We run cleaning contracts in shops, stations and warehouses, and night staff for large floors are hard to find. We need an autonomous floor scrubber-dryer robot that works among the public and looks after itself at a dock.

1. Volume: 800 a year. It is a premium product, in which uptime counts for more than price.
2. It scrubs a path at least 450 mm wide at 1 m/s or more, and dries it in the same pass, in turns too.
3. It carries 55 litres of clean water and takes back 55 litres of dirty water.
4. It works 4 hours on a charge.
5. It passes a 940 mm gap. It is at most 1,200 mm long and 1,150 mm high, and weighs at most 215 kg empty.
6. It climbs 8% ramps with full tanks, and crosses 10 mm door sills at 0.5 m/s.
7. From full speed it stops within 1 m, on ramps too. It yields on touch and guards itself in reverse. The stop functions need a proven performance level to ISO 13849-1.
8. One person can push it away when it has no power.
9. The dock offers 24 V on two horizontal contact bars, 20 mm apart and centred 268 mm above the floor, and clean water at a coupling 190 mm up, both on the centreline. Dirty water falls into a gully under the robot.
10. Cleaners change the scrubbing and drying tools by hand. Floors are wet with detergent.
11. The maker has a general metal and plastics works: machining, sheet work, welding, coating, moulding and electronics assembly. Foundries, forges, extruders, toolmakers and unit suppliers are within reach.

---

## What 306 kg asks of the wheels

With both tanks full the robot weighs 196 + 110 = 306 kg. An 8% ramp needs 306 × 9.81 × 0.08 = 240 N, and rolling at 2% adds 60 N, so 300 N in all. Two 300 W gearmotors at 25:1 give 16 N m each (0.95 × 25 × 0.7 = 16.6, rounded down), which is 320 N on 200 mm wheels. At 115 rpm the robot does 1.2 m/s.

Each drive wheel carries about 1.1 kN, an estimate. The tyre's middle lies 22 mm outside the outer of two 6204 bearings, which stand 24 mm apart. That bearing takes 1.1 × 46 / 24 = 2.1 kN of its 6.5 kN static rating, and 4.4 when the tyre scuffs sideways at 550 N. What a sill adds is still to be worked out.

At the castor, a 10 mm sill at 0.5 m/s gives an estimated 3.4 kN upward and 1.6 kN aft. Two ribs therefore tie its bracket to both frame rails, through the bumper brackets. The castor itself is rated at only 120 kg: its maker must confirm that shock, or a stronger one go in.

## Layout

| Choice | Taken | Rejected | Why it loses |
|---|---|---|---|
| Drive | Two driven wheels, castor in front | Driven, steered front wheel | It carries about 0.75 kN. At a grip of 0.4 that pulls 300 N, barely the ramp; the rear pair pulls 880 N |
| Scrubbing | Two 254 mm discs side by side | One 508 mm disc | With its surround it is 534 mm long. Between cross member and castor there are 352 mm; the pair takes 280 |
| Tanks | Dirty tank nested in the clean one | Tanks side by side | 55 kg would move across the robot on every run. Nested, the water's centre moves about 60 mm lengthwise |
| Lifts | Four parallel links, 180 mm | One 180 mm arm | 10 mm of wear would tilt it 3.2°, or 14 mm across a disc |

The battery stands low on the chassis, its middle 87 mm ahead of the axle, the dirty tank above it, and the lidar on a mast, its top at 1,044 mm.

## Even pressure on two brushes

The deck with its share of the links weighs an estimated 21 kg, or 206 N, which does most of the pressing. A 1.9 N/mm spring on the actuator's slotted rod adds 11 to 40 N. At 125 N a disc, friction of 0.4 and a mean bristle radius of 104 mm, a brush needs 5.2 N m; its motor is rated at 5.8. A 750 N self-locking actuator raises the deck by 50 mm.

The discs stand 256 mm apart, so a 2 mm strip between them relies on the bristles splaying.

## Drying through a turn

The rear blade is 841 mm wide, 165 mm beyond the brushes on each side. It trails behind the axle, swings 30° each way, and rocks 2° so that its tips follow the floor by 14 mm. Two small wheels limit how far the lips bend. A screw sets the pitch.

Someone will step on the raised beam. 800 N at a tip roller, 379 mm from the swing pin, is 303 N m. If the pin alone took it, its 27 mm tenon would see 157 of the 200 MPa or so at which 304 yields. Once the rock stop is met, the arm's lower edge on the far side shares it. The beam's knobs sit in open slots, so it pulls free when it strikes a door frame.

## Tanks under suction

The fan draws 0.18 bar. On the tank's mouth of 392 × 300 mm that is 2.1 kN, so six ribs rise from the lid's lower skin and fuse to its upper one, and the tank has 24 mm flutes. Fourteen moulded tunnels tie the clean tank's two skins together.

The nested tank costs volume: it holds 54 litres to the brim, and the float ball must shut the air off at 42.

## Stopping short of a person

Two 35 N m spring brakes give 700 N. From 1.2 m/s with both tanks full, down 8%, deceleration is 700 / 306 − 0.78 = 1.50 m/s². The robot stops in 240 mm of reaction plus 479 mm of braking, 0.72 m in all. Coasting while the brakes close adds about 0.03 m. The lidar's stop field reaches 0.9 m.

Near anything the robot creeps at 0.2 m/s and a hollow rubber edge guards it. The worst creep stop, full and downhill, takes 21 + 19 = 40 mm. Switching and the folded walls take 11 mm more, 51 mm in all, and the edge is hollow for 70 mm. At 0.25 m/s it would need 65 of them. It is wired straight to the safety relay.

A safety scanner under the rear cover guards reversing, at 0.2 m/s at most. A latching lever on each drive frees its brake for pushing.

## Materials and processes at 800 a year

| Pieces | Material | Process | What it asks of the shape |
|---|---|---|---|
| Body, lid, dirty tank, console, bumper | HDPE | Rotational moulding | 2° on the body's tank cores, round corners, threads in spin-welded bosses |
| Covers, cowl | ABS | Vacuum forming | Open shells, trimmed and drilled in jigs |
| Chassis, rails, deck, links | S235 | Laser, folding, welding, powder coat | Mostly 5 mm plate |
| Yoke, cross and tail plates | S355 | Laser | 10 mm plate |
| Side sheets, blade straps | Stainless 304 | Laser; straps rolled | Broken or brushed edges |
| Wheel centres, squeegee beam | A356 | Sand casting | Draft; seats machined |
| Tyres | NBR | Cured onto the centres | The drafted rim serves as the mould's core |
| Blades, splash skirt | Natural rubber | Die cutting | Flat 3 mm strips |
| Support wheels; tip rollers | PA6; PP | Injection moulding | Thin walls with draft |
| Wheel shafts; bearing housings | Stainless 303; 6061-T6 | Turning | Bearing and seal seats in one chucking |

Motors, actuators, battery, castor, controllers, sensors, valves and disc brushes are bought.

## Power, signals and water

The battery holds 140 Ah at 25.6 V. Nine tenths of that is 3,226 Wh. Brushes 230 W, fan 220 W, traction 110 W and the rest 90 W make 650 W, or 5.0 hours. The brushes' 230 W suppose a friction of about 0.3; at 0.4 they would draw about 310 W, which leaves 4.4 hours. A 120 Ah battery would last only 3.8 there.

Most cables leave the rear electrics panel through one slot; those to the front run in clips on both sides of the battery. Leads to the deck hang with slack. The 38 mm suction hose is a stretch hose, because the squeegee lifts and swings; as routed it clears its surroundings by as little as 1 mm. Its sway can use that up, so wherever it chafes in trials, it must be given more room. The narrowest bores are 30 mm at the squeegee and 28 mm at the exhaust.

## Building and servicing

The frame is welded and coated first. Squeegee arm and deck are pinned in from below, then come drives and yoke. The bumper goes on before the body, because its screws are driven from above. The body is lowered over the electrics. The battery passes through a 422 × 334 mm hatch in the tank's well, and the dirty tank's three pipes plug into fixed sockets as it goes down.

Brushes pull off their magnets. The rear blade has its holes on its middle line, so it can be turned to four edges.

## Check against the brief

| Need | Verdict |
|---|---|
| Path 450 mm, 1 m/s | Met: 510 mm over both discs, 1.2 m/s; the 2 mm middle strip is to be tested |
| Dry in turns | To be tested |
| 55 litres clean | Met; the overflow is at 60 |
| 55 litres dirty | Missed: 42. The tank must grow 90 mm taller (75 for 13 litres at 54 per 312 mm, about 7 for the deeper well's taper, 8 to spare), and body, lid and lidar with it, to 1,134 mm; tipping is to be reworked |
| 4 hours | Met by calculation, and to be tested: 5.0 at 650 W, 4.4 at 730 W, with a new battery. At 730 W one that has lost a tenth falls short, so it must be exchanged by then or be larger |
| 940 mm gap | Met: a swung tip reaches 430 mm from the centreline |
| Length, height | Met: 1,031 mm, about 1,080 with the squeegee swung; 1,044 mm, or 1,134 with the taller tank |
| Mass | Met: 196 kg. That leaves 19 kg for the changes in this table, whose weight is still to be added up; even at 215 kg the ramp takes 319 N and the stop 0.79 m |
| 8% ramp | To be tested: with deck and squeegee raised it takes 300 N of 320 rated, on a guessed rolling drag, and 700 at peak; scrubbing uphill draws on peak torque, and how long the motors can hold that must be worked out |
| 10 mm sill | To be tested. From rest a wheel needs 1.1 kN × 43.6 mm = 48 N m and has 35, so it needs a run-up; as a door frame in the stop field would hold it to creep speed, the crossing is to be tested at 0.2 m/s too |
| Stop within 1 m | To be tested on wet floors: 0.75 m calculated. It needs a grip of 0.32 at the static wheel load, and more as braking shifts weight to the castor; creep and top speed must follow the grip found, and a top speed under 1 m/s would miss the brief |
| Yields on touch | To be tested at the front: at creep speed it needs 51 of the edge's 70 mm by calculation. Missed at the sides: the edge's round ends give only about 17 mm, and the flanks have no edge. Edges must go round the corners and along the flanks, high enough to let the brushes out beneath, their depth set by turning speed. The squeegee's tips stand out further still: how hard they push before they swing or pull free is to be tested |
| Guard in reverse | Missed at the rear corners, where a thin wedge is unseen; to be tested elsewhere. Two more scanners, one at each corner and facing outward, must join the one in the middle, with two further relay inputs; where they see past the swinging squeegee is to be worked out |
| Performance level | Missed: no level is worked out yet. The front lidar is not safety-rated: a watchdog catches a hang, not a misjudged scan. A safety scanner must take over its stop field, and every stop function's level be calculated and proven |
| Pushed without power | Brakes release by hand; effort to be tested, as the self-locking lifts can leave brushes and blades on the floor |
| Dock | Positions met: contacts at 268 mm, coupling at 190; the drain spout points down, 204 mm above the floor. Mating just above the raised squeegee is to be tested |
| Tools changed by hand | Met for brushes and whole squeegee: the brushes pull off, and two hand knobs hold the squeegee. Missed for its blades: six M5 screws hold each and need a key, so straps with hand fasteners must replace them. The squeegee's hose clamp has a thumb screw, as a plain one would need a screwdriver |
| Wet floors, detergent | To be tested; most steel is coated, zinc-plated or stainless, down to the clips on the squeegee's swing pin and the wheel shafts, and the swing boss is powder-coated outside its seats. Brush hubs, brush motors, wheel centres, bearing housings and the safety edge's rail are bare aluminium, the brush shafts and the wheels' keys are bare steel, and the lid's hinges are only blackened. The steel among these must become plated or stainless, and the aluminium be coated outside its seats |
| 800 a year, cost | Processes chosen for that number; not costed. Uptime isn't shown: the lives of drives, lifts and wearing parts are to be worked out |

One more point is open: at full lift and full swing, the skirt over the wheel can end the squeegee's rock early. Its lower edge, now 96 mm up, must be raised clear.

## People beside it are not yet safe

The changes called for above are not yet in the model that follows. Scanners, edges, speeds and performance level hold up its release, as does the tank. The moulds of tank, body and lid, and the forming tools of covers and cowl, must wait for the new height.

design.py (build123d, millimetres) builds the pieces and their assembly, and ends with product, the parts list, where each made piece names the folder of its shop programs. Its other words: bodies: what moves as one, the first standing still; joins: how the copies of a body hold; joints: a tree, each at 0 in the pose drawn; stops: copies that meet at the end of a range; loops: pins that close a linkage; rolls: how it runs on the floor; cables: drawn only; order: each copy with the way it comes from, and how far; show: about six seconds of the product at work; along: threaded on before the wire is fixed; slings: cloth or cord fast to two bodies; yearly: how many are made in a year; spec: the ratings, loads, sizes and flows of such a product; drives: what moves each axis; tools: tool points with their payload. Part 1 of 6:

FILE: design.py
"""Autonomous floor scrubber-dryer. x forward, y left, z up; the origin is on the floor under the drive axle."""

import math
from functools import cache

from build123d import *


CUT, KEEP = Mode.SUBTRACT, Mode.INTERSECT
SIDES = (1, -1)  # left, right
UP, DOWN, FORE, AFT, LEFT, RIGHT = (0, 0, 1), (0, 0, -1), (1, 0, 0), (-1, 0, 0), (0, 1, 0), (0, -1, 0)

# Stock and standard sizes
PLATE, SHEET, SKIN, RUBBER = 5, 2, 1.5, 3
EAR = 4  # flanges of bought units
COVER, COVER_MOST = 2.8, 2.9  # ABS after forming: as a rule, and where it is stretched least
GASKET, SQUEEZED = 3, 2.3  # sealing washers, free and fitted
TANK_BUSH, BUSH_SEAT, STEM = 14, 18, 10  # hole, spot face and bore of the sight tube's rubber bushes
PORT_HOLE, PORT_FLANGE, PORT_THREAD = 26, (34, 8), 22  # spin-welded bosses of the clean tank
CUFF_BORE, END_WASHER, LOCK_WASHER = 36, 3, 2
PITCH = {3: 0.5, 4: 0.7, 5: 0.8, 6: 1, 8: 1.25, 10: 1.5, 12: 1.75}  # ISO 261
TAP_DRILL = {4: 3.3, 5: 4.2, 6: 5, 8: 6.8, 10: 8.5, 12: 10.2}  # ISO 2306
CLEAR = {3: 3.4, 4: 4.5, 5: 5.5, 6: 6.6, 8: 9}  # ISO 273, medium
INSERTS = {5: (8, 12), 6: (10, 14), 8: (12, 18)}  # brass inserts: outside, length
INSERT_BOSS, BOSS_HEAD, BOSS_FLOOR = {5: 16, 6: 16, 8: 20}, 3, 3  # each comes moulded into a blind, countersunk HDPE boss, whose weld in the tank is about 400 mm2
KEY, KEY_LENGTH, KEY_DEPTH, KEYWAY_TOP = 6, 22, 3.5, 12.8  # DIN 6885 for a 20 mm shaft
CLIPS = {4: (3.2, 7, 0.6), 10: (8, 16, 1)}  # DIN 6799 by shaft: groove, outside, thickness
WASHER, NUT = (12, 6.4, 1.6), (8, 13, 6.8)  # ISO 7089 M6: outside, bore, thickness; ISO 4032: thread, flats, height
LEAD_IN, ROUTED_R = 0.5, 6
OVERSIZE = 0.04  # of bought parts that are pressed in

# Body: a double wall that holds the clean water
BODY_WALL, BODY_EDGE, POCKET_R = 6, 12, 10
CORE_DRAFT, DRAFT = 2, 1  # of the cores that the moulding shrinks onto; of open bays and the recovery tank
REAR, FRONT, FLANK, TOP = -316, 576, 288.5, 940
HEM, FLOOR = 140, 235  # lowest edge of the body; top of the chassis plate
CHIN, WAIST, SHOULDER, BROW = 222, 714, 765, 890  # heights of the creases
END_HALF = 250  # half width where the bevels meet front, rear and top
FLAT_X = (-215, 480)  # the flank between its bevels
HEM_X = (-262, 541)
TOP_FRONT = 403
LEAN, REAR_SLOPE = 6, 60
ARCH_X = (-133, 365, 441)
WELL_X, WELL_HALF, WELL_R, LEDGE = (-184, 326), 212, 50, 604  # well of the recovery tank, at its top
HOLD_X, HOLD_HALF, HOLD_TOP = (-234, 385), 246, 574  # battery hold, at the chassis
HATCH_X, HATCH_HALF = (-140, 282), 167  # opening between well and hold
FRONT_BAY_X, REAR_BAY_X, RISER_X, BAY_HALF = 432, -218, -270, 176
TIE_D, TIES_X, TIES_Z = 24, (-50, 115, 280), (360, 505)  # moulded tunnels behind side sheets and mast tie the two skins: the full tank swells by 2
OVERFLOW_AT = (-122, 688)  # 55 litres stand at 657; it runs off at 60
HOSE_GROOVE, TUBE_GROOVE = (-262, -266, 18), (-308, 246, 12)  # x, y, radius
HOSE_STAND = 22  # the drain hose's middle over the floor of its groove
HOSE_Z, HOSE_TURN, HOSE_STUB, HOSE_BEND = 166, 22, 45, 30  # its elbow
HAND_HOSE, HOSE_KNEE, HOSE_CAP = (30, 24), 800, (-220, -259, 900)  # outside and bore; the cap stands 40 over the highest dirty water
CAP_RECESS = (-196, -240, 794)  # its front, inner side and floor
FINGER_X, FINGER_Z = (52, 142), 924  # the finger recess also drains the gutter round the recovery tank
FILLER, FILLER_D = (362, 0), 36

# Side sheets, seen from the side
LOWER_SHEET = [(-146, 251), (439, 251), (467, 299), (467, 706), (-202, 706), (-202, 305)]
LOWER_SHEET_SCREWS = [(-188, 318), (453, 318), (453, 690), (-188, 690)]
UPPER_SHEET = [(-194, 9), (452, 9), (311, 162), (-118, 162)]  # up the leaning face, from the waist
UPPER_SHEET_SCREWS = [(-170, 23), (419, 23), (304, 148), (-109, 148)]
SKIRT = [(-128, 233), (-128, 160), (-92, 96), (108, 96), (150, 196), (150, 233)]
SKIRT_Y, SKIRT_SCREWS_X, SKIRT_SCREW_Z = 283, (-113, 126), 212

# Lid and recovery tank
LID_WALL, LID_EDGE, LID_Z, LID_TOP, RIB_TOP = 5, 8, 945, 981, 989
LID_X, LID_TOP_X, LID_HALF, LID_TOP_HALF = (-213, 402), (-193, 366), 250, 231
RIB_Y, RIB_FORK_X, RIB_RAMP_X = (34, 118), 70, -70
HINGE_Y, HINGE_Z, HINGES_X, KNUCKLE, LID_OPEN = -251, 942.5, (-70, 230), 12, 100
CATCHES, CATCH_D, STRIKE = [(10, 231), (185, 231)], 12, 4
STAY_X, STAY_Y, WEBBING = 355, (-50, -80), (15, 1)  # its screws in body and lid
LID_RIB, LID_RIBS_X = (10, 256), range(-101, 230, 66)  # kiss-offs that make a sandwich of the lid against 0.18 bar
KISS, KISS_DRAFT, KISS_R = 1.5, 8, 7  # their fused skins' thickness in walls, draft, radius of the mouth
FLUTE, TANK_FLUTES_X, TANK_FLUTES_Y, FLOOR_FLUTES_Y = 24, (-50, 70, 190), (-55, 55), (-55, 55)  # they stiffen the tank against 0.18 bar
TANK_WALL, TANK_GAP, TANK_TOP = 7, 3, 930
CREST_TOP, SEAT_HALF = LID_Z - 1.5, 174  # the vacuum draws the tank up by 1.5, until the crests along its sides bear on the lid: 2 kN on 0.9 m of rim
TANK_INSET = (TOP - LEDGE) * math.tan(math.radians(CORE_DRAFT)) + TANK_GAP  # of its floor, from the mouth of the well
LID_SEAL, WELL_SEAL, WELL_SEAL_Z = 22, 12, (900, 916)  # free thicknesses: the lid squeezes its seal by 7, twice what the mouldings stray
MOUTH_X, MOUTH_HALF, MOUTH_R = (-132, 260), 150, 40
AIR_PIPE, SUCTION_PIPE, DRAIN, FLOAT_SWITCH = (-100, -118), (-100, 102), (-81, 0), (220, 0)  # in the tank's floor
HOSE_BORE, PIPE_WALL, PIPE_Z = 38, 2, (556, 886)
PIPE_LEAD = (1, 3.5)  # a lead-in of 16 degrees from 36, inside the 36.8 of the fitted O-rings
SOCKET_D, SOCKET_Z, SOCKET_TAIL, RING_Z, RING = 48, (-30, 23), -56, 10, 3  # the tank's three pipes plug into these as it is lowered
RING_GROOVE = HOSE_BORE + 2 * 0.8 * RING  # it squeezes its O-ring by 20%
SOCKET_PLATE_X, SOCKET_SCREWS_X, SOCKET_SCREW_Y = (-138, -49), (-122, -64), 203

# Console: u to the right, s up its face
CONSOLE_WALL, CONSOLE_EDGE, CONSOLE_DEPTH, GRIP_DEPTH, CONSOLE_RISE = 4, 11, 55, 30, 22
CONSOLE_HALF = [(90, -50), (264, -28), (300, 8), (282, 172)]
LOOP = [(198, 4), (266, 20), (253, 140), (184, 136)]
SCREEN_AT, SCREEN_HOLE = (-14, 62), (244, 162)
STOP_AT, SWITCHES_AT = (140, 104), [(140, 48), (140, 8)]
STOP_HOLE, SWITCH_HOLE = 22.3, 16.2  # IEC 60947-5-1
CONSOLE_SCREWS, WELL_D = [(-163, 138), (163, 138), (-176, -4), (176, -4)], 14
CONSOLE_PORT, PORT_AT = 36, (0, 20)  # cable hole in its back
BACK_GROOVE_S, BACK_GROOVE_R, BACK_GROOVE_DEPTH = 112, 12, 5  # it crosses the back above the riser, and runs out in both loops
BACK_SEAL_D = 7  # the sponge tube in it keeps water out of the electrics bay
BACK_SEAL_HALF, BACK_SEAL_HOLE, BACK_SEAL_TAIL = 168, 6, 8  # its ends are pressed through holes in the groove's floor
PORT_CABLES = {"stop": (4, 6, 28), "back off": (3, 3, 9), "start": (3, 10, 21), "reset": (3, 10, 14), "beacon": (4, -8, 24), "screen": (4.5, -2, 16)}  # diameter, u, s
WEEP_D, WEEP_AT = 5, (76, -48.5, -36)  # two holes at its lowest edge drain it outside the rear cover
SCREEN_RIM, SCREEN_GASKET = 5, (2, 1.4)  # the gasket under the rim, free and fitted
LIMITER, LIMITER_HEAD = 10, (18, 1.5)  # the screws clamp steel sleeves; a pull of 500 N on a handle puts 2 MPa under their heads
HAND_PLATE, HAND_PLATE_AT, HAND_SCREW_S = (30, 116), (212, 72), 30  # scuff plates behind the handles
BEACON_Y, BEACON_FOOT_D, BEACON_FOOT, BEACON_STEM, BEACON_THREAD = 151, 40, 32, 24, 28

# Covers, turret, lidar, bumper
COVER_HALF, REAR_COVER_Z, FRONT_COVER_Z = 220, (216, 752), (146, 628)
POCKET_HALF, POCKET_Z, POCKET_DEPTH, POCKET_RIM = 74, (236, 364), 18, 10
ISOLATOR_AT, SOCKET_AT, CONTACTS_Z, LAMP_AT = (18, 322), (-38, 324), 268, (136, 247)
POWER_X, POWER_HALF = -297, 66  # rear face of the steel plate that carries isolator, socket and contacts
ISOLATOR_SCREWS, CONTACT_SCREWS = ([(i * u, j * v) for i in SIDES for j in SIDES] for u, v in ((21, 21), (50, 9)))
HOOD_Z, HOOD_OUT, HOOD_HALF, HOOD_R = 710, 32, (92, 76), 5  # over the rear camera: its tip, and half widths at root and tip
TURRET = [(398, 918), (430, 958), (562, 958), (586, 893), (591, 850), (588, 740), (570, 650), (480, 650)]
TURRET_HALF, COWL_TILT = 88, 25
CAMERAS_Z, CAMERAS_X = (325, 770, 871), (548, 558, 558)  # their backs; each lens is within 7 of the outside, and sees 87 degrees
WINDOW, LOW_PANE, TURRET_PANE, LENS_D, LENS_PITCH = (130, 44), (160, 68), (92, 32), 24, 28
STRIP_Y, STRIP_Z, WIRE_HOLE = 152, 852, 12
GRILLE, GRILLE_Y, GRILLE_SLOT, GRILLE_PITCH = (20, 144), 131, (14, 7), 13
LIDAR_X, LIDAR_Z, LIDAR_TOP, LIDAR_D, SEAT_D, SEAT_STEM, SHELF_Z = 505, 968, 1044, 90, 112, 46, 948
LIDAR_PCD, LIDAR_CAP, SEAT_DISC, SEAT_BORE, SEAT_SCREW_Y, SEAT_SINK = 101, 104, 8, 16, 16, (8, 5)
BUMPER_Z, BUMPER_WALL, BUMPER_EDGE = (22, 106), 4, 10
BUMPER_HALF = [(579, 110, 280), (551, 263, 40), (464, 263, 44)]  # the hard core behind the safety edge: corner, radius
BUMPER_NOTCH = [(BUMPER_HALF[2][0], 96, 24), (535, 96, 12)]  # room for the caster
CASTER_ARCH = [(76, 0), (76, 74, 20), (44, 102, 20)]  # its wheel swings through this arch: half width, height, radius
BRIDGE_HALF, BRIDGE_TOP = (68, 108), 124  # the core bridges the arch, under the body's chin: half widths at top and foot
BUMPER_VENT, VENT_D = (540, 200), 8
EDGE_Z, EDGE = (30, 86), 4  # hollow safety edge, and its screwed tails
EDGE_HALF = [(657.5, 110, 300), (625, 289, 80), (BUMPER_HALF[2][0] - EDGE, 289, 66)]  # its nose; behind it the edge is hollow for 70
EDGE_STEP, STEP_R = [(628, 110, 280), (600, 263, 54), (526, 263)], 15  # from here back it is as high as the core; radius of the step's top
EDGE_WALL, NOSE_WALL, CHAMBER_END = 3, 2, 500
EDGE_RAIL, RAIL_END = [(0, 18), (2.5, 18), (2.5, 24), (5, 24)], 508  # the T that the edge's foot grips: half its section, out from the bumper and up; its ends
EDGE_FOOT, TAIL_WASHER = 6.5, (15, 5.3, 1.2)  # ISO 7093: outside, bore, thickness
SUNK_HEAD = 11.2  # ISO 10642, M5

# Frame
UNDER = FLOOR - PLATE
RAIL_Y = 174  # outer face
TIP_WHEEL_AT, TIP_WHEEL, TIP_AXLE = (-115, 37), (50, 19), (12, 20)  # anti-tip wheels, 12 clear of the floor for an 8% ramp
RAIL = [(-130, UNDER), (-130, 22, 14), (-100, 22, 14), (-58, 52), (64, 52), (96, 182), (532, 182), (532, UNDER)]
BRACE_X, BRACE_Z, BRACE_HALF = 52, (60, 160), 60  # the cross member ahead of the gearboxes: its rear face, its lower edge at the rails and in the middle
CHASSIS_X, WING_X = (-268, 545), (-123, 352)
HOSE_NOTCH = [(WING_X[0], 183, 20), (-162, 144, 30), (-180, 92, 16)]  # the suction hose rises and swings here: corner, radius
HANGER_Y, LINK_Y = 40, 41.5  # outer face of hangers, deck cheeks and arm; inner face of links and towers
PIN_D, PIN_HOLE, BUSH_D, EYE_R = 10, 10.25, 12, 14
PIN_GRIP, PIN_END = 2 * (LINK_Y + PLATE) + 1, 4
SPACER = (15, 11, 31)  # outside, bore, length
TOWER_PIN_Z, ROD_PIN_Z = 455, 160
CASTER_X, CASTER_TRAIL, CASTER_D, CASTER_TOP = 492, 32, 100, 128
PANEL_X, PANEL_Y, PANEL_TOP = -228, (-138, 88), 684  # rear face of the electrics panel
SLOT_Y, SLOT_Z, SLOT_HALF = (-100, 74), 558, 12  # its cable slot
HARNESS_X, HARNESS_Y, HARNESS_RISE, CLIP_HOLE = (30, 170), 205, 18, 6.5
DOCK_Z, DOCK_HALF = 190, 24  # the fill coupling's tab
SCANNER_AT, SCANNER, SCANNER_HALF = (100, 4), (104, 40, 45), 70  # the rear scanner on that tab: right of and above the coupling; width, height and depth of its case; half its flange
SCANNER_SCREWS, SCANNER_PEGS = ([(side * u, v) for side in SIDES] for u, v in ((63, 0), (40, -6)))
SCANNER_PEG, SCANNER_SOCKET = 5, 37  # its pegs' diameter; from its back to the socket on its top
FILL_WAY, FILL_GAP = (-70, 221), (40, 22)  # the fill tube passes over it: y and z; width and depth of its gap in the tab
MAST_HALF, MAST_FOOT, MAST_SLOT = 66, 38, 8
MOTOR_HOLES, HOLD_HOLE, BAY_HOLE = [(-130, 128), (-130, -128)], (352, 95), (456, 95)
DRAIN_HOLE, EXHAUST_HOLE, OVERFLOW_HOLE, CABLE_HOLE_D, SPOUT_HOLE_D = (-112, -212), (-80, -72), (456, -142), 36, 46
BRACKET_X, BUMPER_SCREWS_X, BUMPER_SCREW_Y = (472, 562), (492, 550), 142
CASTER_PLATE, CASTER_SCREWS = (72, 100), [(x, y) for x in (-24, 24) for y in (-37, 37)]
CASTER_HALF = CASTER_PLATE[1] / 2 + 14  # outer face of its bracket's legs
CASTER_RIBS_X, CASTER_RIB_Z = (478, 526), (166, 182)  # two ribs tie that bracket to the rails: their rear faces, their lower edge at the legs and at the ends
CASTER_TONGUE, CASTER_SLOT = 40, PLATE + 0.5  # each rib lies in slots of the legs, and its tongue backs the bracket's floor between the nuts

# Traction: lengths along the axle count from the rail's outer face
WHEEL_D, WHEEL_WIDTH, WHEEL_OUT, RIM_D, RIM_WALL = 200, 50, 255, 176, 6
AXLE_Z = WHEEL_D / 2
SHAFT_D, COLLAR_D, SHAFT_ENDS, HUB_SEAT, HUB_D = 20, 25, (-60, 78), 54, 44
BEARING_D, BEARING_WIDTH, PILOT = 47, 14, 3  # ISO 15, 6204
BEARING_SPACER = (46, 41, 10)  # outside, bore, length: the outer bearing takes 2.1 kN standing, 4.4 of its 6.5 in a scuff
BEARINGS_END = PILOT + 2 * BEARING_WIDTH + BEARING_SPACER[2]
SEAL_D, SEAL_WIDTH = 42, 7  # DIN 3760
HOUSING_SEAT = BEARING_D - 0.02  # N7
HOUSING_D, HOUSING_LENGTH, FLANGE_D, FLANGE, DRIVE_PCD = 58, 51, 94, 8, 76
KEYS_AT, END_THREAD, END_HOLE = (-40, 66), 16, 23
CIRCLIP = (19, 1.3)  # DIN 471 groove
PRESS_SEAT, SLIDE_SEAT = SHAFT_D + 0.01, SHAFT_D - 0.03  # k6 under the bearings, f7 in drive and wheel
HUB_LENGTH = WHEEL_OUT - 2 - RAIL_Y - HUB_SEAT
WEB_Z = HUB_LENGTH - RIM_WALL - 1  # inner face of the wheel's dish

# Brush deck
DECK_X, BRUSH_Y, BRUSH_D = 262, 128, 254
DECK_Z, RIM_R = 70, 130  # underside of the plate; inside of the rim
DECK_R = RIM_R + PLATE + RUBBER + SHEET
DECK_RIM, SPLASH_SKIRT, DECK_BAND = (RIM_R, PLATE, (36, DECK_Z)), (RIM_R + PLATE, RUBBER, (6, 60)), (DECK_R - SHEET, SHEET, (20, 69))  # inside radius, thickness, heights
BAND_SCREW_Z, SEAM, SKIRT_RISE = 50, 0.5, 10  # the skirt is raised in its slots as the bristles wear
LINK, LINK_ANGLE, LINK_GAP, LINK_STAGGER = 180, 8, 48, 20  # the lower pins stand back, so the rods pass them
DECK_LIFT = (-15, 50)  # past touch-down the actuator loads its spring: 220 to 250 N on the floor, with 25 of float left
BRUSH_PCD, HUB_AF, HUB_Z, MAGNET_R = 82, 46, (40, 66), 19.5
NOZZLE, MAGNET, MAGNET_POCKET = (62, 112), (8, 3), 8.1

# Squeegee
BEAM_REAR, BEAM_FRONT = (315, 632), (498, 760)  # centre x and radius of the blade seats
BEAM_HALF, BEAM_Z, BEAM_WALL, BLADE_HALF = 400, (18, 50), 6, 420.5
BLADE_Z, STRAP_Z, CLAMPED = (0, 48), (16, 48), RUBBER + SHEET
STRAP_SCREW_Z = sum(BLADE_Z) / 2  # on the blade's middle line, so the rear blade is turned to each of its four edges
REAR_BLADE = (BEAM_REAR, (0, RUBBER), BLADE_Z, BLADE_HALF, "rear blade")  # seat, distances from it, heights, half width, screws
FRONT_BLADE = (BEAM_FRONT, (0, -RUBBER), BLADE_Z, BEAM_HALF + 10, "front blade")
REAR_STRAP = (BEAM_REAR, (RUBBER, CLAMPED), STRAP_Z, BEAM_HALF + 3, "rear blade")
FRONT_STRAP = (BEAM_FRONT, (-RUBBER, -CLAMPED), STRAP_Z, BEAM_HALF - 3, "front blade")
NOTCH, NOTCH_ANGLES = (8, 8), range(-24, 25, 8)  # they let the water in
SPOUT_X, SPOUT_TOP, SPOUT_BORE, KNOB_AT = -290, 68, 30, (-277, 125)
CUFF, CUFF_TURN = (80, 48), 80  # the hose's end: reach and height of its level run, which passes 13 under the fill coupling at full lift
CUFF_SLEEVE, CUFF_RIBS, CUFF_D = (30, 54), range(59, CUFF[0], 6), 46
HOSE_RISE = ((-168, 193, 284), (-0.2, -0.2, -1))  # the stretch hose hangs free from here, and clears frame, drive and body at any swing and lift
ROLLER_AT, ROLLER_D, ROLLER_HEIGHT = (-188, 360), 94, 24
SUPPORT_AT, SUPPORT_D, SUPPORT_WIDTH = (-320, 210), 50, 22
SUPPORT_Z = SUPPORT_D / 2 + 4  # past touch-down the lips bend by as much from tip to tip, then these wheels carry
SUPPORT_SET, SLEEVE = (-2, 5), (10, 7)  # each wheel runs on a sleeve that its bolt clamps in slots, and is raised as the lips wear
ARM_PIN_X, ARM_PIN_Z = -150, 144
TRIM, TRIM_BLOCK, TRIM_GAP = 2, (30, 20), 10  # a screw moves the arm's lower pin so far each way: 2.4 degrees of pitch, 6.6 at the tips
TRIM_REACH, TRIM_HALF, TRIM_BORE = TRIM_BLOCK[0] - TRIM_BLOCK[1] / 2, HANGER_Y - PLATE - 0.5, 10.2
YOKE, YOKE_HALF = 10, 44  # S355: a foot of 800 N on the raised beam gives 165 MPa in its middle and 250 on a tip
YOKE_TOP = BEAM_Z[1] + YOKE
SQUEEGEE_LIFT = (-10, 40)  # on parallel links: from 120 N on the floor to 40 clear of it at any swing
SWING_X, SWING, SWING_PIN_D = -70, 30, 30  # that foot on a tip, 305 N m, gives 115 MPa in the pin and 160 in its tenon
SWING_BUSH, ROCK_BUSH = (34, 16, 42, 2), (18, 10, 24, 1)  # ISO 3547: outside, length, diameter and thickness of the flange
BOSS, BOSS_Z = (80, 50), (YOKE_TOP + SWING_BUSH[3], 110)
ROCK, ROCK_Z, TRUNNION, TRUNNION_SEAT = 2, 88, (16, 28), 15  # the boss rocks on two dowels, so the tips follow the floor by 14 each way
DOWEL_SEAT, CROSS_HALF = TRUNNION[0] - 0.02, 17
SWING_WASHER, SWING_CLIP = (42, 2.5), (28.6, 37, 1.5)  # DIN 988: outside, thickness; DIN 471: groove, outside, thickness
SWING_GRIP, TENON, PEG = BOSS_Z[1] + SWING_BUSH[3] + SWING_WASHER[1] + 0.2 - YOKE_TOP, (27, 15), (12, 24)
FORK_HALF = SUPPORT_WIDTH / 2 + 0.5 + SHEET

# Units inside
BATTERY_X, BATTERY_SIZE, BATTERY_HEIGHT = 87, (280, 266), 280  # it lifts out through the recovery tank's well
STRAP_Y, PAD, PAD_R, TRAY_HEIGHT = 105, 5, 3, 30
STRAP_HALF, STRAP_FOOT, STRAP_SCREW = 15, 22, 14
STRAP_TOP = SHEET + BATTERY_HEIGHT + 0.7 * PAD  # it squeezes its pad by 30%
POLES, POLE_D, POLE_HEIGHT = [(x, 70) for x in (-90, -30, 30, 90)], 18, 12  # plus and minus of load and of charge
POST_FUSE, BOOT = (34, 40), (24, 26)  # diameter and height of what covers a plus pole and a minus pole
DATA_SOCKET = (0, 30)  # of its management board
VACUUM_AT, VACUUM_FEET_R, MOUNT_HEIGHT, INLET_Z, EXHAUST_BORE = (-142, -135), 76, 20, 420, 28
BOARD, BOARD_AT, BOARD_THICK, STANDOFF = (170, 100), (-25, 624), 1.6, 10
BOARD_HOLES = [(x, y) for x in (-80, 0, 80) for y in (-45, 45)]
SPRING_WIRE, SPRING_D, SPRING_COILS, SPRING_FITTED, SPRING_FREE = 2.2, 25, 9, 70, 76
ACTUATOR_NECK, ROD_FLOAT = 150, 40
LEVER_AT, LEVER_REACH, LEVER_TURN, LEVER_STOP = (-168, 85, 152), 62, 30, 14  # the brakes' release levers
RELEASE_X, RELEASE_Y, RELEASE_Z = -150, 90, (168.3, 182)  # the contact that each lever's nose holds shut while its brake can act
SPRING_SEAT = PIN_D / 2 + 2
TERMINAL, BARB_Z, BARB_REACH = 6, 36, 32
DRAIN_BORE, DRAIN_PIPE = 32, (40, 3, 80)  # PVC pipe to ISO 1452: outside, wall, length
FITTING_D, FITTING_REACH, SPIGOT_REACH, CEMENT = 50, 21, 24, 26  # ISO 727 fittings for it: outside; from the middle to a socket's floor and a spigot's root; their length
CEMENT_BORE = DRAIN_PIPE[0] + 0.1
DRAIN_TURN, BALL_VALVE, VALVE_MOTOR, HOSE_BARB = 5, (70, 110), (64, 66, 76), (25, 19, 30)  # the valve hangs beside the squeegee's tower: body and length; motor's case; barb, bore, length
SWITCH_BLOCK = (52, 36)  # side and depth, behind the isolator's handle
TERMINALS = {
    "Traction controller": {"plus": (36, -34), "minus": (-20, 28), "left": (-38, 28), "right": (8, 28), "bus": (34, 40), "link": (-36, -34), "torque off": (-2, -34), "speed": (-19, -34)},
    "Brush driver": {"plus": (-4, -34), "minus": (22, -34), "left": (-28, 28), "right": (-10, 28), "vacuum": (36, 28), "bus": (14, 40), "torque off": (-28, -34)},
    "Safety relay": {"stop": (-8, 12), "bumper": (-38, 12), "field": (-23, 12), "traction": (38, 12), "board": (8, 12), "back off": (23, 12),
                     "brushes": (-38, -12), "speed": (-25, -12), "rear field": (-12, -12), "releases": (0, -12), "charger": (12, -12), "mirror": (25, -12), "coil": (38, -12)},
    "Contactor": {"in": (0, -14), "out": (8, 11), "coil": (-12, 6), "mirror": (-12, -7)},
    "Dock relay": {"in": (-6, -13), "out": (-6, 13), "coil": (7, 0)},
    "Logic fuse": {"in": (0, -10), "out": (0, 10)},
    "Computer": {"bus": (40, -62), "screen": (20, -62), "inertial": (-40, -62), "floor": (-20, -62), "lidar": (-30, 62), "camera 1": (34, -44), "camera 2": (26, 62), "camera 3": (44, 62), "camera 4": (0, -62), "field": (-30, -44)},
    "Pump": {"power": (0, 40), "water": (0, -46)},
    "Water valve": {"power": (-8, 5), "water": (6, -6)},
    "Inertial unit": {"bus": (0, 0)},
}
BARBS = {"Pump": [(8, -50)], "Water valve": [(5, -6), (5, 6)]}  # diameter, place
PLUGS = {  # the control board's sockets
    **{name: (x, -36) for name, x in (("computer", -66), ("clean level", -50), ("dirty level", -37), ("strips", -25), ("valve", -13), ("drain", 13), ("pump", 26), ("deck", 44), ("squeegee", 62))},
    **{name: (x, 36) for name, x in (("drives", -66), ("relay", -50), ("switches", -34), ("beacon", -18), ("lamps", 18), ("dock", 32), ("supply", 62))},
    "battery": (-76, -16),
}


def sin(degrees):
    return math.sin(math.radians(degrees))


def cos(degrees):
    return math.cos(math.radians(degrees))


def tan(degrees):
    return math.tan(math.radians(degrees))


def about(half, middle=0):
    return (middle - half, middle + half)


def at(point, way=UP, across=None):
    """A place whose z points along way."""
    return Location(Plane(point, x_dir=across or (LEFT if abs(Vector(way).X) > 1e-6 and abs(Vector(way).Y) < 1e-6 else FORE if abs(Vector(way).X) < 1e-6 else UP), z_dir=way))


def both_sides(half):
    """An outline from its left half."""
    return [*half, *[(x, -y, *r) for x, y, *r in reversed(half)]]


def outline(points, r=0, grow=0):
    """A polygon with round corners; a third number at a corner is its own radius."""
    with BuildSketch() as sketch:
        corners = [p[:2] for p in points]
        turn = sum(a[0] * b[1] - a[1] * b[0] for a, b in zip(corners, corners[1:] + corners[:1]))
        Polygon(*(corners if turn > 0 else corners[::-1]), align=None)
        for x, y, *own in points:
            if radius := own[0] if own else r:
                fillet(sketch.vertices().sort_by_distance((x, y, 0))[0], radius)
        if grow:
            offset(amount=grow, kind=Kind.INTERSECTION)
    return sketch.sketch


def rectangle(xs, ys, r=0):
    return outline([(xs[0], ys[0]), (xs[1], ys[0]), (xs[1], ys[1]), (xs[0], ys[1])], r)


# Features: each works on the part that is being built


def along_z(sketch, zs, mode=Mode.ADD):
    extrude(Plane.XY.offset(zs[0]) * sketch, zs[1] - zs[0], dir=UP, mode=mode)


def along_y(sketch, ys, mode=Mode.ADD):
    extrude(Plane.XZ.offset(-ys[0]) * sketch, ys[1] - ys[0], dir=LEFT, mode=mode)


def along_x(sketch, xs, mode=Mode.ADD):
    extrude(Plane.YZ.offset(xs[0]) * sketch, xs[1] - xs[0], dir=FORE, mode=mode)


def block(xs, ys, zs, r=0, mode=Mode.ADD):
    along_z(rectangle(xs, ys, r), zs, mode)


def circles(d, centres=((0, 0),)):
    with BuildSketch() as sketch:
        with Locations(*centres):
            Circle(d / 2)
    return sketch.sketch


def disc(d, zs, centres=((0, 0),), mode=Mode.ADD):
    along_z(circles(d, centres), zs, mode)


def bore(d, zs, centres=((0, 0),)):
    disc(d, zs, centres, CUT)


def turned(points, mode=Mode.ADD):
    """Revolves (radius, z) points about z."""
    revolve(Plane.XZ * outline(points), Axis.Z, mode=mode)


def holes(places, d, depth, start=-1):
    """Holes down the -z of each place."""
    extrude([place * Pos(0, 0, -depth) * circles(d).face() for place in places], depth - start, mode=CUT)


def slots(places, d, travel, depth):
    """Slots along the x of each place, in which a screw can move from one end of travel to the other."""
    with BuildSketch() as sketch:
        with Locations((sum(travel) / 2, 0)):
            SlotCenterToCenter(travel[1] - travel[0], d)
    extrude([place * Pos(0, 0, -depth) * sketch.sketch.face() for place in places], depth + 1, mode=CUT)


def bent(points, t):
    """Section of sheet t thick that lies to the left of the points, bent at an inside radius of t."""
    line = [Vector(p) for p in points]
    ways = [(b - a).normalized() for a, b in zip(line, line[1:])]
    near, far = [], []
    for point, a, b in zip(line, [ways[0], *ways], [*ways, ways[-1]]):
        turn = a.cross(b).Z
        other = point + Vector(UP).cross(a + b) * (t / (1 + a.dot(b)))
        radii = (0, 0) if abs(turn) < 1e-6 else (2 * t, t) if turn > 0 else (t, 2 * t)
        near.append((point.X, point.Y, radii[0]))
        far.append((other.X, other.Y, radii[1]))
    return outline(near + far[::-1])


def bevels(facets, inset):
    """Cuts a facet through each three points of the left side, and its twin on the right."""
    for facet in facets:
        for side in SIDES:
            a, b, c = (Vector(x, side * y, z) for x, y, z in facet)
            normal = (b - a).cross(c - a).normalized()
            normal *= math.copysign(1, normal.Y * side)
            split(bisect_by=Plane(a - normal * inset, z_dir=normal), keep=Keep.BOTTOM)


def drafted(xs, ys, zs, r, draft, level, mode=Mode.ADD):
    """A block that has these sizes at the height level, and widens upward by draft (downward, if that is negative)."""
    more = (zs[draft > 0] - level) * tan(draft)
    widest = rectangle(*[(low - more, high + more) for low, high in (xs, ys)], r + more)
    solid = extrude(Plane.XY.offset(zs[0]) * widest, zs[1] - zs[0], taper=abs(draft), mode=Mode.PRIVATE)
    add(solid.mirror(Plane.XY.offset(sum(zs) / 2)) if draft > 0 else solid, mode=mode)


def pocket(xs, ys, zs, r, grow, *draft):
    """Cuts a pocket with rounded floor and corners, larger all round by grow."""
    with BuildPart() as room:
        (drafted if draft else block)(*[(low - grow, high + grow) for low, high in (xs, ys, zs)], r + grow, *draft)
        fillet(room.edges().group_by(Axis.Z)[0] + room.edges().group_by(Axis.Z)[-1], POCKET_R + grow)
    add(room.part, mode=CUT)


def grown(core, by):
    """A sharp-edged core grown all round, which rounds its edges by as much."""
    with BuildPart() as part:
        add(core)
        offset(amount=by, kind=Kind.ARC)
    return part.part


def ring_of(pcd, count, first=45):
    return [(pcd / 2 * cos(first + k * 360 / count), pcd / 2 * sin(first + k * 360 / count)) for k in range(count)]


# Places that pieces and their screws share
TOP_REAR = REAR + (TOP - SHOULDER) / tan(REAR_SLOPE)
PROFILE = [(REAR, CHIN), (HEM_X[0], HEM), (HEM_X[1], HEM), (FRONT, CHIN), (FRONT, SHOULDER), (TOP_FRONT, TOP), (TOP_REAR, TOP), (REAR, SHOULDER)]
SLOPE = Vector(TOP - SHOULDER, 0, FRONT - TOP_FRONT).normalized()
CONSOLE = at((REAR, 0, SHOULDER), (-sin(REAR_SLOPE), 0, cos(REAR_SLOPE)), RIGHT) * Pos(0, CONSOLE_RISE, CONSOLE_DEPTH)
GROOVE_FLOOR = Pos(0, BACK_GROOVE_S, BACK_GROOVE_DEPTH - CONSOLE_DEPTH)  # in the console
LOWER_SHEETS = [at((0, side * (FLANK + SKIN / 2), 0), RIGHT) for side in SIDES]
UPPER_SHEETS = [at((0, side * FLANK, WAIST), RIGHT) * Rot(side * LEAN, 0, 0) * Pos(0, 0, -side * SKIN / 2) for side in SIDES]


def on_slope(y, z, above):
    return at((FRONT - (z - SHOULDER) * SLOPE.Z / SLOPE.X, y, z), SLOPE) * Pos(0, 0, above)


def on_rear(y, z, sunk=0):
    return at((REAR - COVER + sunk, y, z), AFT, RIGHT)


def on_panel(y, z):
    return at((PANEL_X, y, z), AFT, RIGHT)


def on_power_plate(y, z):
    return at((POWER_X, y, z), AFT, RIGHT)


def on_turret(z):
    (x0, z0), (x1, z1) = next((a, b) for a, b in zip(TURRET[2:], TURRET[3:]) if b[1] < z < a[1])
    return at((x0 + (x1 - x0) * (z - z0) / (z1 - z0), 0, z), (z0 - z1, 0, x1 - x0))


def on_beam(seat, angle, out, z=STRAP_SCREW_Z):
    way = Vector(-cos(angle), sin(angle), 0)
    return at(Vector(seat[0], 0, z) + way * (seat[1] + out), way * out, UP)


def spread(places, points, z=0, flip=False):
    return [place * Pos(x, y, z) * Rot(180 * flip, 0, 0) for place in places for x, y in points]


def pair(x, y):
    return [(x, side * y) for side in SIDES]


HERE, MIDDLE = [Location()], [(0, 0)]
AXLES = [at((0, side * RAIL_Y, AXLE_Z), (0, side, 0)) for side in SIDES]
DECK = Pos(DECK_X, 0, 0)
SPINDLES = spread(HERE, pair(DECK_X, BRUSH_Y))
DECK_HALVES = [DECK, DECK * Rot(0, 0, 180)]
DECK_PINS, ARM_PINS = ([(x, z), (x - LINK_STAGGER, z - LINK_GAP)] for x, z in ((DECK_X, ROD_PIN_Z), (ARM_PIN_X, ARM_PIN_Z)))
FRAME_PINS = [(x - LINK * cos(LINK_ANGLE), z + LINK * sin(LINK_ANGLE)) for x, z in DECK_PINS]
TRAIL_PINS = [(x + LINK * cos(LINK_ANGLE), z + LINK * sin(LINK_ANGLE)) for x, z in ARM_PINS]
TRUNNIONS = [at((SWING_X + side * (BOSS[0] / 2 + 1.5), 0, ROCK_Z), (side, 0, 0)) for side in SIDES]  # inner faces of the cross plates
PEG_R = (HANGER_Y - PLATE - PEG[0] / 2) / sin(SWING)
TRIM_PIN = at((ARM_PINS[1][0], 0, ARM_PINS[1][1]), RIGHT)
TAIL_PLATE = at((ARM_PINS[1][0] - TRIM_REACH - TRIM_GAP, 0, ARM_PINS[1][1]), AFT)  # its inner face
SUPPORTS = [at((*spot, SUPPORT_Z), RIGHT) for spot in pair(*SUPPORT_AT)]
TIP_AXLES = [at((TIP_WHEEL_AT[0], side * RAIL_Y, TIP_WHEEL_AT[1]), (0, side, 0)) for side in SIDES]
PIPE_SOCKETS = spread(HERE, [AIR_PIPE, SUCTION_PIPE, DRAIN], HOLD_TOP)
TAIL_Z = HOLD_TOP + SOCKET_TAIL
TEE = Pos(*DRAIN, HOLD_TOP + SOCKET_Z[0] - DRAIN_PIPE[2] - FITTING_REACH) * Rot(0, 0, DRAIN_TURN)
DRAIN_ELBOW = TEE * Pos(0, FITTING_REACH + CEMENT + SPIGOT_REACH, 0)
SPOUT_HOLE = tuple(DRAIN_ELBOW.position)[:2]
DRAIN_VALVE = Pos(*SPOUT_HOLE, TEE.position.Z - FITTING_REACH - DRAIN_PIPE[2] + CEMENT - BALL_VALVE[1] / 2)
HOSE_NOZZLE = TEE * at((0, -FITTING_REACH, 0), RIGHT)
TOWER_PINS = [(DECK_X, TOWER_PIN_Z), (ARM_PIN_X, TOWER_PIN_Z)]
LIFTS = [DECK, Pos(ARM_PIN_X, 0, 0) * Rot(0, 0, 180)]
RODS = [lift * Pos(0, 0, z) for lift, z in zip(LIFTS, (ROD_PIN_Z, ARM_PIN_Z))]
CASTER = Pos(CASTER_X, 0, CASTER_TOP)
BATTERY = Pos(BATTERY_X, 0, FLOOR) * Rot(0, 0, 90)
BATTERY_REACH = BATTERY_SIZE[0] / 2 + SHEET + 1  # inside of its straps
VACUUM = Pos(*VACUUM_AT, FLOOR + MOUNT_HEIGHT)
VACUUM_FEET = ring_of(2 * VACUUM_FEET_R, 3, 0)
MAGNETS = ring_of(2 * MAGNET_R, 6, 0)
HINGES = [Pos(x, HINGE_Y, HINGE_Z) for x in HINGES_X]
PIN_LEAF_SCREWS, LID_LEAF_SCREWS = [(-10, 19), (-36, 19)], [(10, 48), (36, 48)]
LUGS_Y = about(FORK_HALF - SHEET / 2, SUPPORT_AT[1])
HARNESS_CLIPS = [spot for x in HARNESS_X for spot in pair(x, HARNESS_Y)]
HOOD_FACE = at((REAR - COVER - HOOD_OUT, 0, HOOD_Z), (-1, 0, -1), RIGHT) * Pos(0, -HOOD_R - TURRET_PANE[1] / 2 - 1, 0)
REAR_CAMERA = HOOD_FACE * Pos(0, 0, -30)  # it watches the floor behind, and finds the dock
CAMERAS = [*[at((x, 0, z), FORE) for x, z in zip(CAMERAS_X, CAMERAS_Z)], REAR_CAMERA]
CAMERA_REACHES = [x - FRONT_BAY_X - PLATE for x in CAMERAS_X]
CAMERA_SCREWS, BRACKET_SCREWS = [(-14, 0), (14, 0)], [(-14, 44), (14, 44)]
LENSES = [(k * LENS_PITCH, 0) for k in (-1, 0, 1)]
LIDAR = Pos(LIDAR_X, 0, LIDAR_Z)
BEACON_SEAT = CONSOLE * Pos(-BEACON_Y, CONSOLE_HALF[-1][1], -CONSOLE_DEPTH / 2) * Rot(-90, 0, 0)
BEACON = Pos(BEACON_SEAT.position) * Pos(0, 0, BEACON_FOOT)
STRIPS = [on_slope(side * STRIP_Y, STRIP_Z, COVER) for side in SIDES]
HAND_PLATES = spread([CONSOLE], [(side * HAND_PLATE_AT[0], HAND_PLATE_AT[1]) for side in SIDES], SHEET / 2 - CONSOLE_DEPTH)
LAMPS = [on_rear(side * LAMP_AT[0], LAMP_AT[1]) for side in SIDES]
ISOLATOR, SOCKET, CONTACTS = (on_power_plate(*spot) for spot in (ISOLATOR_AT, SOCKET_AT, (0, CONTACTS_Z)))
PANES = [on_turret(z) for z in CAMERAS_Z[1:]]
HOSE_CLIPS = [at((HOSE_GROOVE[0], HOSE_GROOVE[1] + HOSE_GROOVE[2], z), RIGHT) for z in (395, 770)]
TUBE_PORTS = [at((TUBE_GROOVE[0] + TUBE_GROOVE[2] - 0.5, TUBE_GROOVE[1], z), AFT) for z in (250, 690)]
STRAINER = at((ARCH_X[1] + 0.6 * (ARCH_X[2] - ARCH_X[1]), -250, FLOOR - 0.6 * (FLOOR - HEM)), (HEM - FLOOR, 0, ARCH_X[1] - ARCH_X[2]))
GROOVE_SEATS = [(place, d) for places, d in ((TUBE_PORTS, BUSH_SEAT), (HOSE_CLIPS, INSERT_BOSS[5] + 2 * BOSS_HEAD)) for place in places]
LEVEL_SENSOR = at((FRONT_BAY_X, 125, 290), FORE)
OVERFLOW = at((FRONT_BAY_X, *OVERFLOW_AT), FORE, DOWN)
FILL_COUPLING = at((CHASSIS_X[0] + PLATE, 0, DOCK_Z), AFT, RIGHT)
REAR_SCANNER = FILL_COUPLING * Pos(*SCANNER_AT)  # it looks out between the rear cover and the raised squeegee
FILL_PORT = at((REAR + 30, -BAY_HALF, FLOOR), (0, cos(DRAFT), -sin(DRAFT)))
TANK_PORTS = [LEVEL_SENSOR, STRAINER, FILL_PORT, OVERFLOW]
HOSE_FOOT = Pos(HOSE_GROOVE[0], HOSE_GROOVE[1] + HOSE_GROOVE[2] - HOSE_STAND, HOSE_Z) * Rot(0, 0, HOSE_TURN)
FLOOR_SENSOR = Pos((BUMPER_NOTCH[1][0] + BUMPER_HALF[0][0]) / 2, 0, BRIDGE_TOP)  # set back onto the bridge, behind the edge's travel
BOARD_PLACE = on_panel(*BOARD_AT) * Pos(0, 0, STANDOFF)
GROMMETS = [*MOTOR_HOLES, *pair(*HOLD_HOLE), *pair(*BAY_HOLE), DRAIN_HOLE, OVERFLOW_HOLE]

# Units on a flange with two M4 screws: place, size of the case, screw centres.
UNITS = {
    "Traction controller": (on_panel(-82, 476), (104, 100, 34), pair(0, 57)),
    "Brush driver": (on_panel(32, 476), (104, 100, 34), pair(0, 57)),
    "Safety relay": (on_panel(-10, 386), (100, 48, 40), [(-57, 0), (57, 0)]),
    "Contactor": (on_panel(-112, 368), (44, 48, 34), pair(0, 31)),
    "Dock relay": (on_panel(-112, 290), (30, 44, 28), pair(0, 29)),
    "Logic fuse": (on_panel(78, 296), (18, 36, 22), pair(0, 25)),
    "Computer": (at((FRONT_BAY_X + PLATE, 0, 560), FORE), (120, 160, 56), pair(0, 87)),
    "Pump": (Pos(518, -45, FLOOR), (50, 130, 56), pair(0, 72)),
    "Water valve": (Pos(518, 95, FLOOR), (40, 32, 56), pair(0, 23)),
    "Inertial unit": (Pos(-80, 0, FLOOR), (24, 40, 18), pair(0, 27)),
}
PANEL_UNITS, FLOOR_UNITS = list(UNITS)[:6], list(UNITS)[7:]


def on_bumper(a, b, share):
    """On the outside of the edge's rail, so far along the bumper's side from corner a to corner b, which lies to its right."""
    start, end = (Vector(*corner[:2], sum(EDGE_Z) / 2) for corner in (a, b))
    return at(start + (end - start) * share, Vector(UP).cross(end - start), UP) * Pos(0, 0, EDGE_RAIL[-1][0])


def unit_screws(names):
    return [screw for name in names for screw in spread([UNITS[name][0]], UNITS[name][2], EAR)]


RAIL_WAY = both_sides([(RAIL_END, BUMPER_HALF[1][1]), BUMPER_HALF[1], BUMPER_HALF[0]])
RAIL_SCREWS = [on_bumper(*RAIL_WAY[k:k + 2], share) for k, share in ((1, 0.3), (1, 0.75), (3, 0.25), (3, 0.7))]
BAND_SCREWS = [at((DECK_R * cos(a), BRUSH_Y + DECK_R * sin(a), BAND_SCREW_Z), (cos(a), sin(a), 0), UP) for a in (71, 90, 109)]
BAND_SCREWS += [at((side * DECK_R, 40, BAND_SCREW_Z), (side, 0, 0), UP) for side in SIDES]
END_GRIP = LOCK_WASHER + END_WASHER + 1  # the shaft ends short of its hub

# Every screwed joint: head, thread, length, grip, and the places of the heads. The screws are stainless and come with a locking patch.
SCREWS = {
    "drive": ("Cap", 8, 25, FLANGE + PLATE, spread(AXLES, ring_of(DRIVE_PCD, 4), FLANGE)),
    "wheel": ("Button", 8, 16, END_GRIP, spread(AXLES, MIDDLE, SHAFT_ENDS[1] + END_GRIP)),
    "hub": ("Button", 8, 16, END_GRIP, spread(SPINDLES, MIDDLE, HUB_Z[0] + 1 - END_GRIP, True)),
    "caster": ("Cap", 8, 20, EAR + PLATE, spread([CASTER], CASTER_SCREWS, -EAR, True)),
    "body": ("Cap", 8, 16, PLATE, spread(HERE, pair(-80, 266.5) + pair(115, 266.5) + pair(408, 188), UNDER, True)),
    "brush motor": ("Cap", 6, 12, PLATE, spread(SPINDLES, ring_of(BRUSH_PCD, 4), DECK_Z, True)),
    "band": ("Button", 5, 10, CLAMPED, [half * screw for half in DECK_HALVES for screw in BAND_SCREWS]),
    "rear blade": ("Button", 5, 12, CLAMPED, [on_beam(BEAM_REAR, side * a, CLAMPED) for side in SIDES for a in (15.5, 22.5, 37.5)]),
    "front blade": ("Button", 5, 12, CLAMPED, [on_beam(BEAM_FRONT, side * a, -CLAMPED) for side in SIDES for a in (6, 19, 30)]),
    "support": ("Button", 6, 40, 2 * (FORK_HALF + WASHER[2]), spread(SUPPORTS, MIDDLE, -FORK_HALF - WASHER[2], True)),
    "pitch": ("Cap", 8, 30, YOKE + TRIM_GAP, spread([TAIL_PLATE], MIDDLE, YOKE)),
    "bumper": ("Cap", 6, 16, PLATE, spread(HERE, [spot for x in BUMPER_SCREWS_X for spot in pair(x, BUMPER_SCREW_Y)], BUMPER_Z[1] + PLATE)),
    "edge": ("Button", 5, 12, EDGE + TAIL_WASHER[2], [at((BUMPER_HALF[2][0] - EDGE - TAIL_WASHER[2], side * 196, sum(EDGE_Z) / 2), AFT) for side in SIDES]),
    "edge rail": ("Sunk", 5, 12, EDGE_RAIL[-1][0], RAIL_SCREWS),
    "floor sensor": ("Button", 5, 12, EAR, spread([FLOOR_SENSOR], pair(0, 48), EAR)),
    "rear scanner": ("Cap", 4, 8, EAR, spread([REAR_SCANNER], SCANNER_SCREWS, EAR)),

    "battery": ("Cap", 5, 8, SHEET, spread([BATTERY], pair(-BATTERY_REACH - STRAP_SCREW, STRAP_Y) + pair(BATTERY_REACH + STRAP_SCREW, STRAP_Y), SHEET)),
    "vacuum": ("Cap", 6, 12, EAR, spread([VACUUM], VACUUM_FEET, EAR)),
    "panel": ("Cap", 5, 10, PLATE, spread(HERE, [(PANEL_X - 24, y) for y in (-110, 78)], FLOOR + PLATE)),
    "power plate": ("Cap", 6, 16, 2 * PLATE, spread(HERE, pair(PANEL_X - 24, 50), FLOOR + 2 * PLATE)),
    "isolator": ("Cap", 4, 12, PLATE, spread([ISOLATOR], ISOLATOR_SCREWS)),
    "contacts": ("Cap", 4, 12, 6, spread([CONTACTS], CONTACT_SCREWS, 6)),
    "socket plate": ("Cap", 6, 16, PLATE, spread(HERE, [spot for x in SOCKET_SCREWS_X for spot in pair(x, SOCKET_SCREW_Y)], HOLD_TOP - PLATE, True)),
    "panel units": ("Cap", 4, 8, EAR, unit_screws(PANEL_UNITS)),
    "floor units": ("Cap", 4, 8, EAR, unit_screws(FLOOR_UNITS)),
    "computer": ("Cap", 4, 8, EAR, unit_screws(["Computer"])),
    "board": ("Cap", 3, 8, BOARD_THICK, spread([BOARD_PLACE], BOARD_HOLES, BOARD_THICK)),
    "mast foot": ("Cap", 6, 12, PLATE, spread(HERE, pair(CASTER_X - 45, 42), UNDER, True)),  # the driver passes behind the caster's bracket
    "mast": ("Cap", 6, 16, PLATE, [at((FRONT_BAY_X + PLATE, side * 52, z), FORE) for side in SIDES for z in (420, 835)]),
    "camera": ("Cap", 4, 6, SHEET, spread(CAMERAS, CAMERA_SCREWS, -SHEET, True)),
    "camera bracket": ("Cap", 4, 6, SHEET, [s for camera, reach in zip(CAMERAS, CAMERA_REACHES) for s in spread([camera], BRACKET_SCREWS, SHEET - reach)]),
    "rear bracket": ("Button", 5, 10, SHEET, [at((RISER_X - SHEET, side * 15, HOOD_Z + 28), AFT) for side in SIDES]),
    "hand plate": ("Button", 5, 10, SHEET, spread(HAND_PLATES, pair(0, HAND_SCREW_S), SHEET / 2)),
    "seat": ("Cap", 4, 20, LIDAR_Z - SHELF_Z - SEAT_SINK[1], spread([LIDAR], pair(0, SEAT_SCREW_Y), -SEAT_SINK[1])),
    "lidar": ("Cap", 4, 12, EAR, spread([LIDAR], ring_of(LIDAR_PCD, 3, 60), EAR)),
    "console": ("Cap", 6, 16, CONSOLE_WALL + LIMITER_HEAD[1], spread([CONSOLE], CONSOLE_SCREWS, CONSOLE_WALL + LIMITER_HEAD[1] - CONSOLE_DEPTH)),
    "rear cover": ("Button", 5, 10, COVER_MOST, [on_rear(side * 200, z, COVER - COVER_MOST) for side in SIDES for z in (243, 517)]),
    "front cover": ("Button", 5, 10, COVER_MOST, [at((FRONT + COVER_MOST, side * 205, z), FORE) for side in SIDES for z in (275, 590)]),
    "cowl": ("Button", 5, 10, COVER, [place for side in SIDES for place in (at((FRONT + COVER, side * 205, 670), FORE), on_slope(side * 205, 890, COVER))]),
    "lower sheet": ("Button", 5, 10, SKIN, [s for side, p in zip(SIDES, LOWER_SHEETS) for s in spread([p], LOWER_SHEET_SCREWS, -side * SKIN / 2, side > 0)]),
    "upper sheet": ("Button", 5, 10, SKIN, [s for side, p in zip(SIDES, UPPER_SHEETS) for s in spread([p], UPPER_SHEET_SCREWS, -side * SKIN / 2, side > 0)]),
    "skirt": ("Button", 5, 8, SHEET, [at((x, side * (SKIRT_Y + SHEET), SKIRT_SCREW_Z), (0, side, 0)) for side in SIDES for x in SKIRT_SCREWS_X]),
    "hose clip": ("Button", 5, 10, 3, spread(HOSE_CLIPS, MIDDLE, 3)),
    "pin leaf": ("Button", 5, 10, 1.5, spread(HINGES, PIN_LEAF_SCREWS, -1)),
    "lid leaf": ("Button", 5, 10, 1.5, spread(HINGES, LID_LEAF_SCREWS, 1, True)),
    "stay foot": ("Button", 5, 10, WEBBING[1], spread(HERE, [(STAY_X, STAY_Y[0])], TOP + WEBBING[1])),
    "stay head": ("Button", 5, 10, WEBBING[1], spread(HERE, [(STAY_X, STAY_Y[1])], LID_Z - WEBBING[1], True)),
}
INSERTED = {
    "Body": ["body", "mast", "socket plate", "rear bracket", "hand plate", "console", "rear cover", "front cover", "cowl", "lower sheet", "upper sheet", "hose clip", "pin leaf", "stay foot"],
    "Lid": ["lid leaf", "stay head"],
    "Bumper": ["bumper", "edge", "floor sensor", "edge rail"],
}


def mouths(joint, own=Location(), count=None):
    """Where the joint's screws enter their threads, seen from the piece that stands at own."""
    return [own.inverse() * place * Pos(0, 0, -SCREWS[joint][3]) for place in SCREWS[joint][4][:count]]


# Holes made in a drilling jig: (places, diameter, depth, whether tapped)
def tapped(joints, depth=PLATE, own=Location(), count=None):
    return [(mouths(joint, own, count), SCREWS[joint][1], depth, True) for joint in joints]


def cleared(joint, own=Location(), count=None):
    _, d, _, grip, places = SCREWS[joint]
    return [([own.inverse() * place for place in places[:count]], CLEAR[d], grip, False)]


def insert_rows(host):
    """Thread and places of a moulding's inserts."""
    return [(SCREWS[joint][1], mouths(joint)) for joint in INSERTED[host]] + [(5, spread(HERE, CATCHES, TOP))] * (host == "Body")


def plain(depth, *rows):
    return [(places, d, depth, False) for places, d in rows]
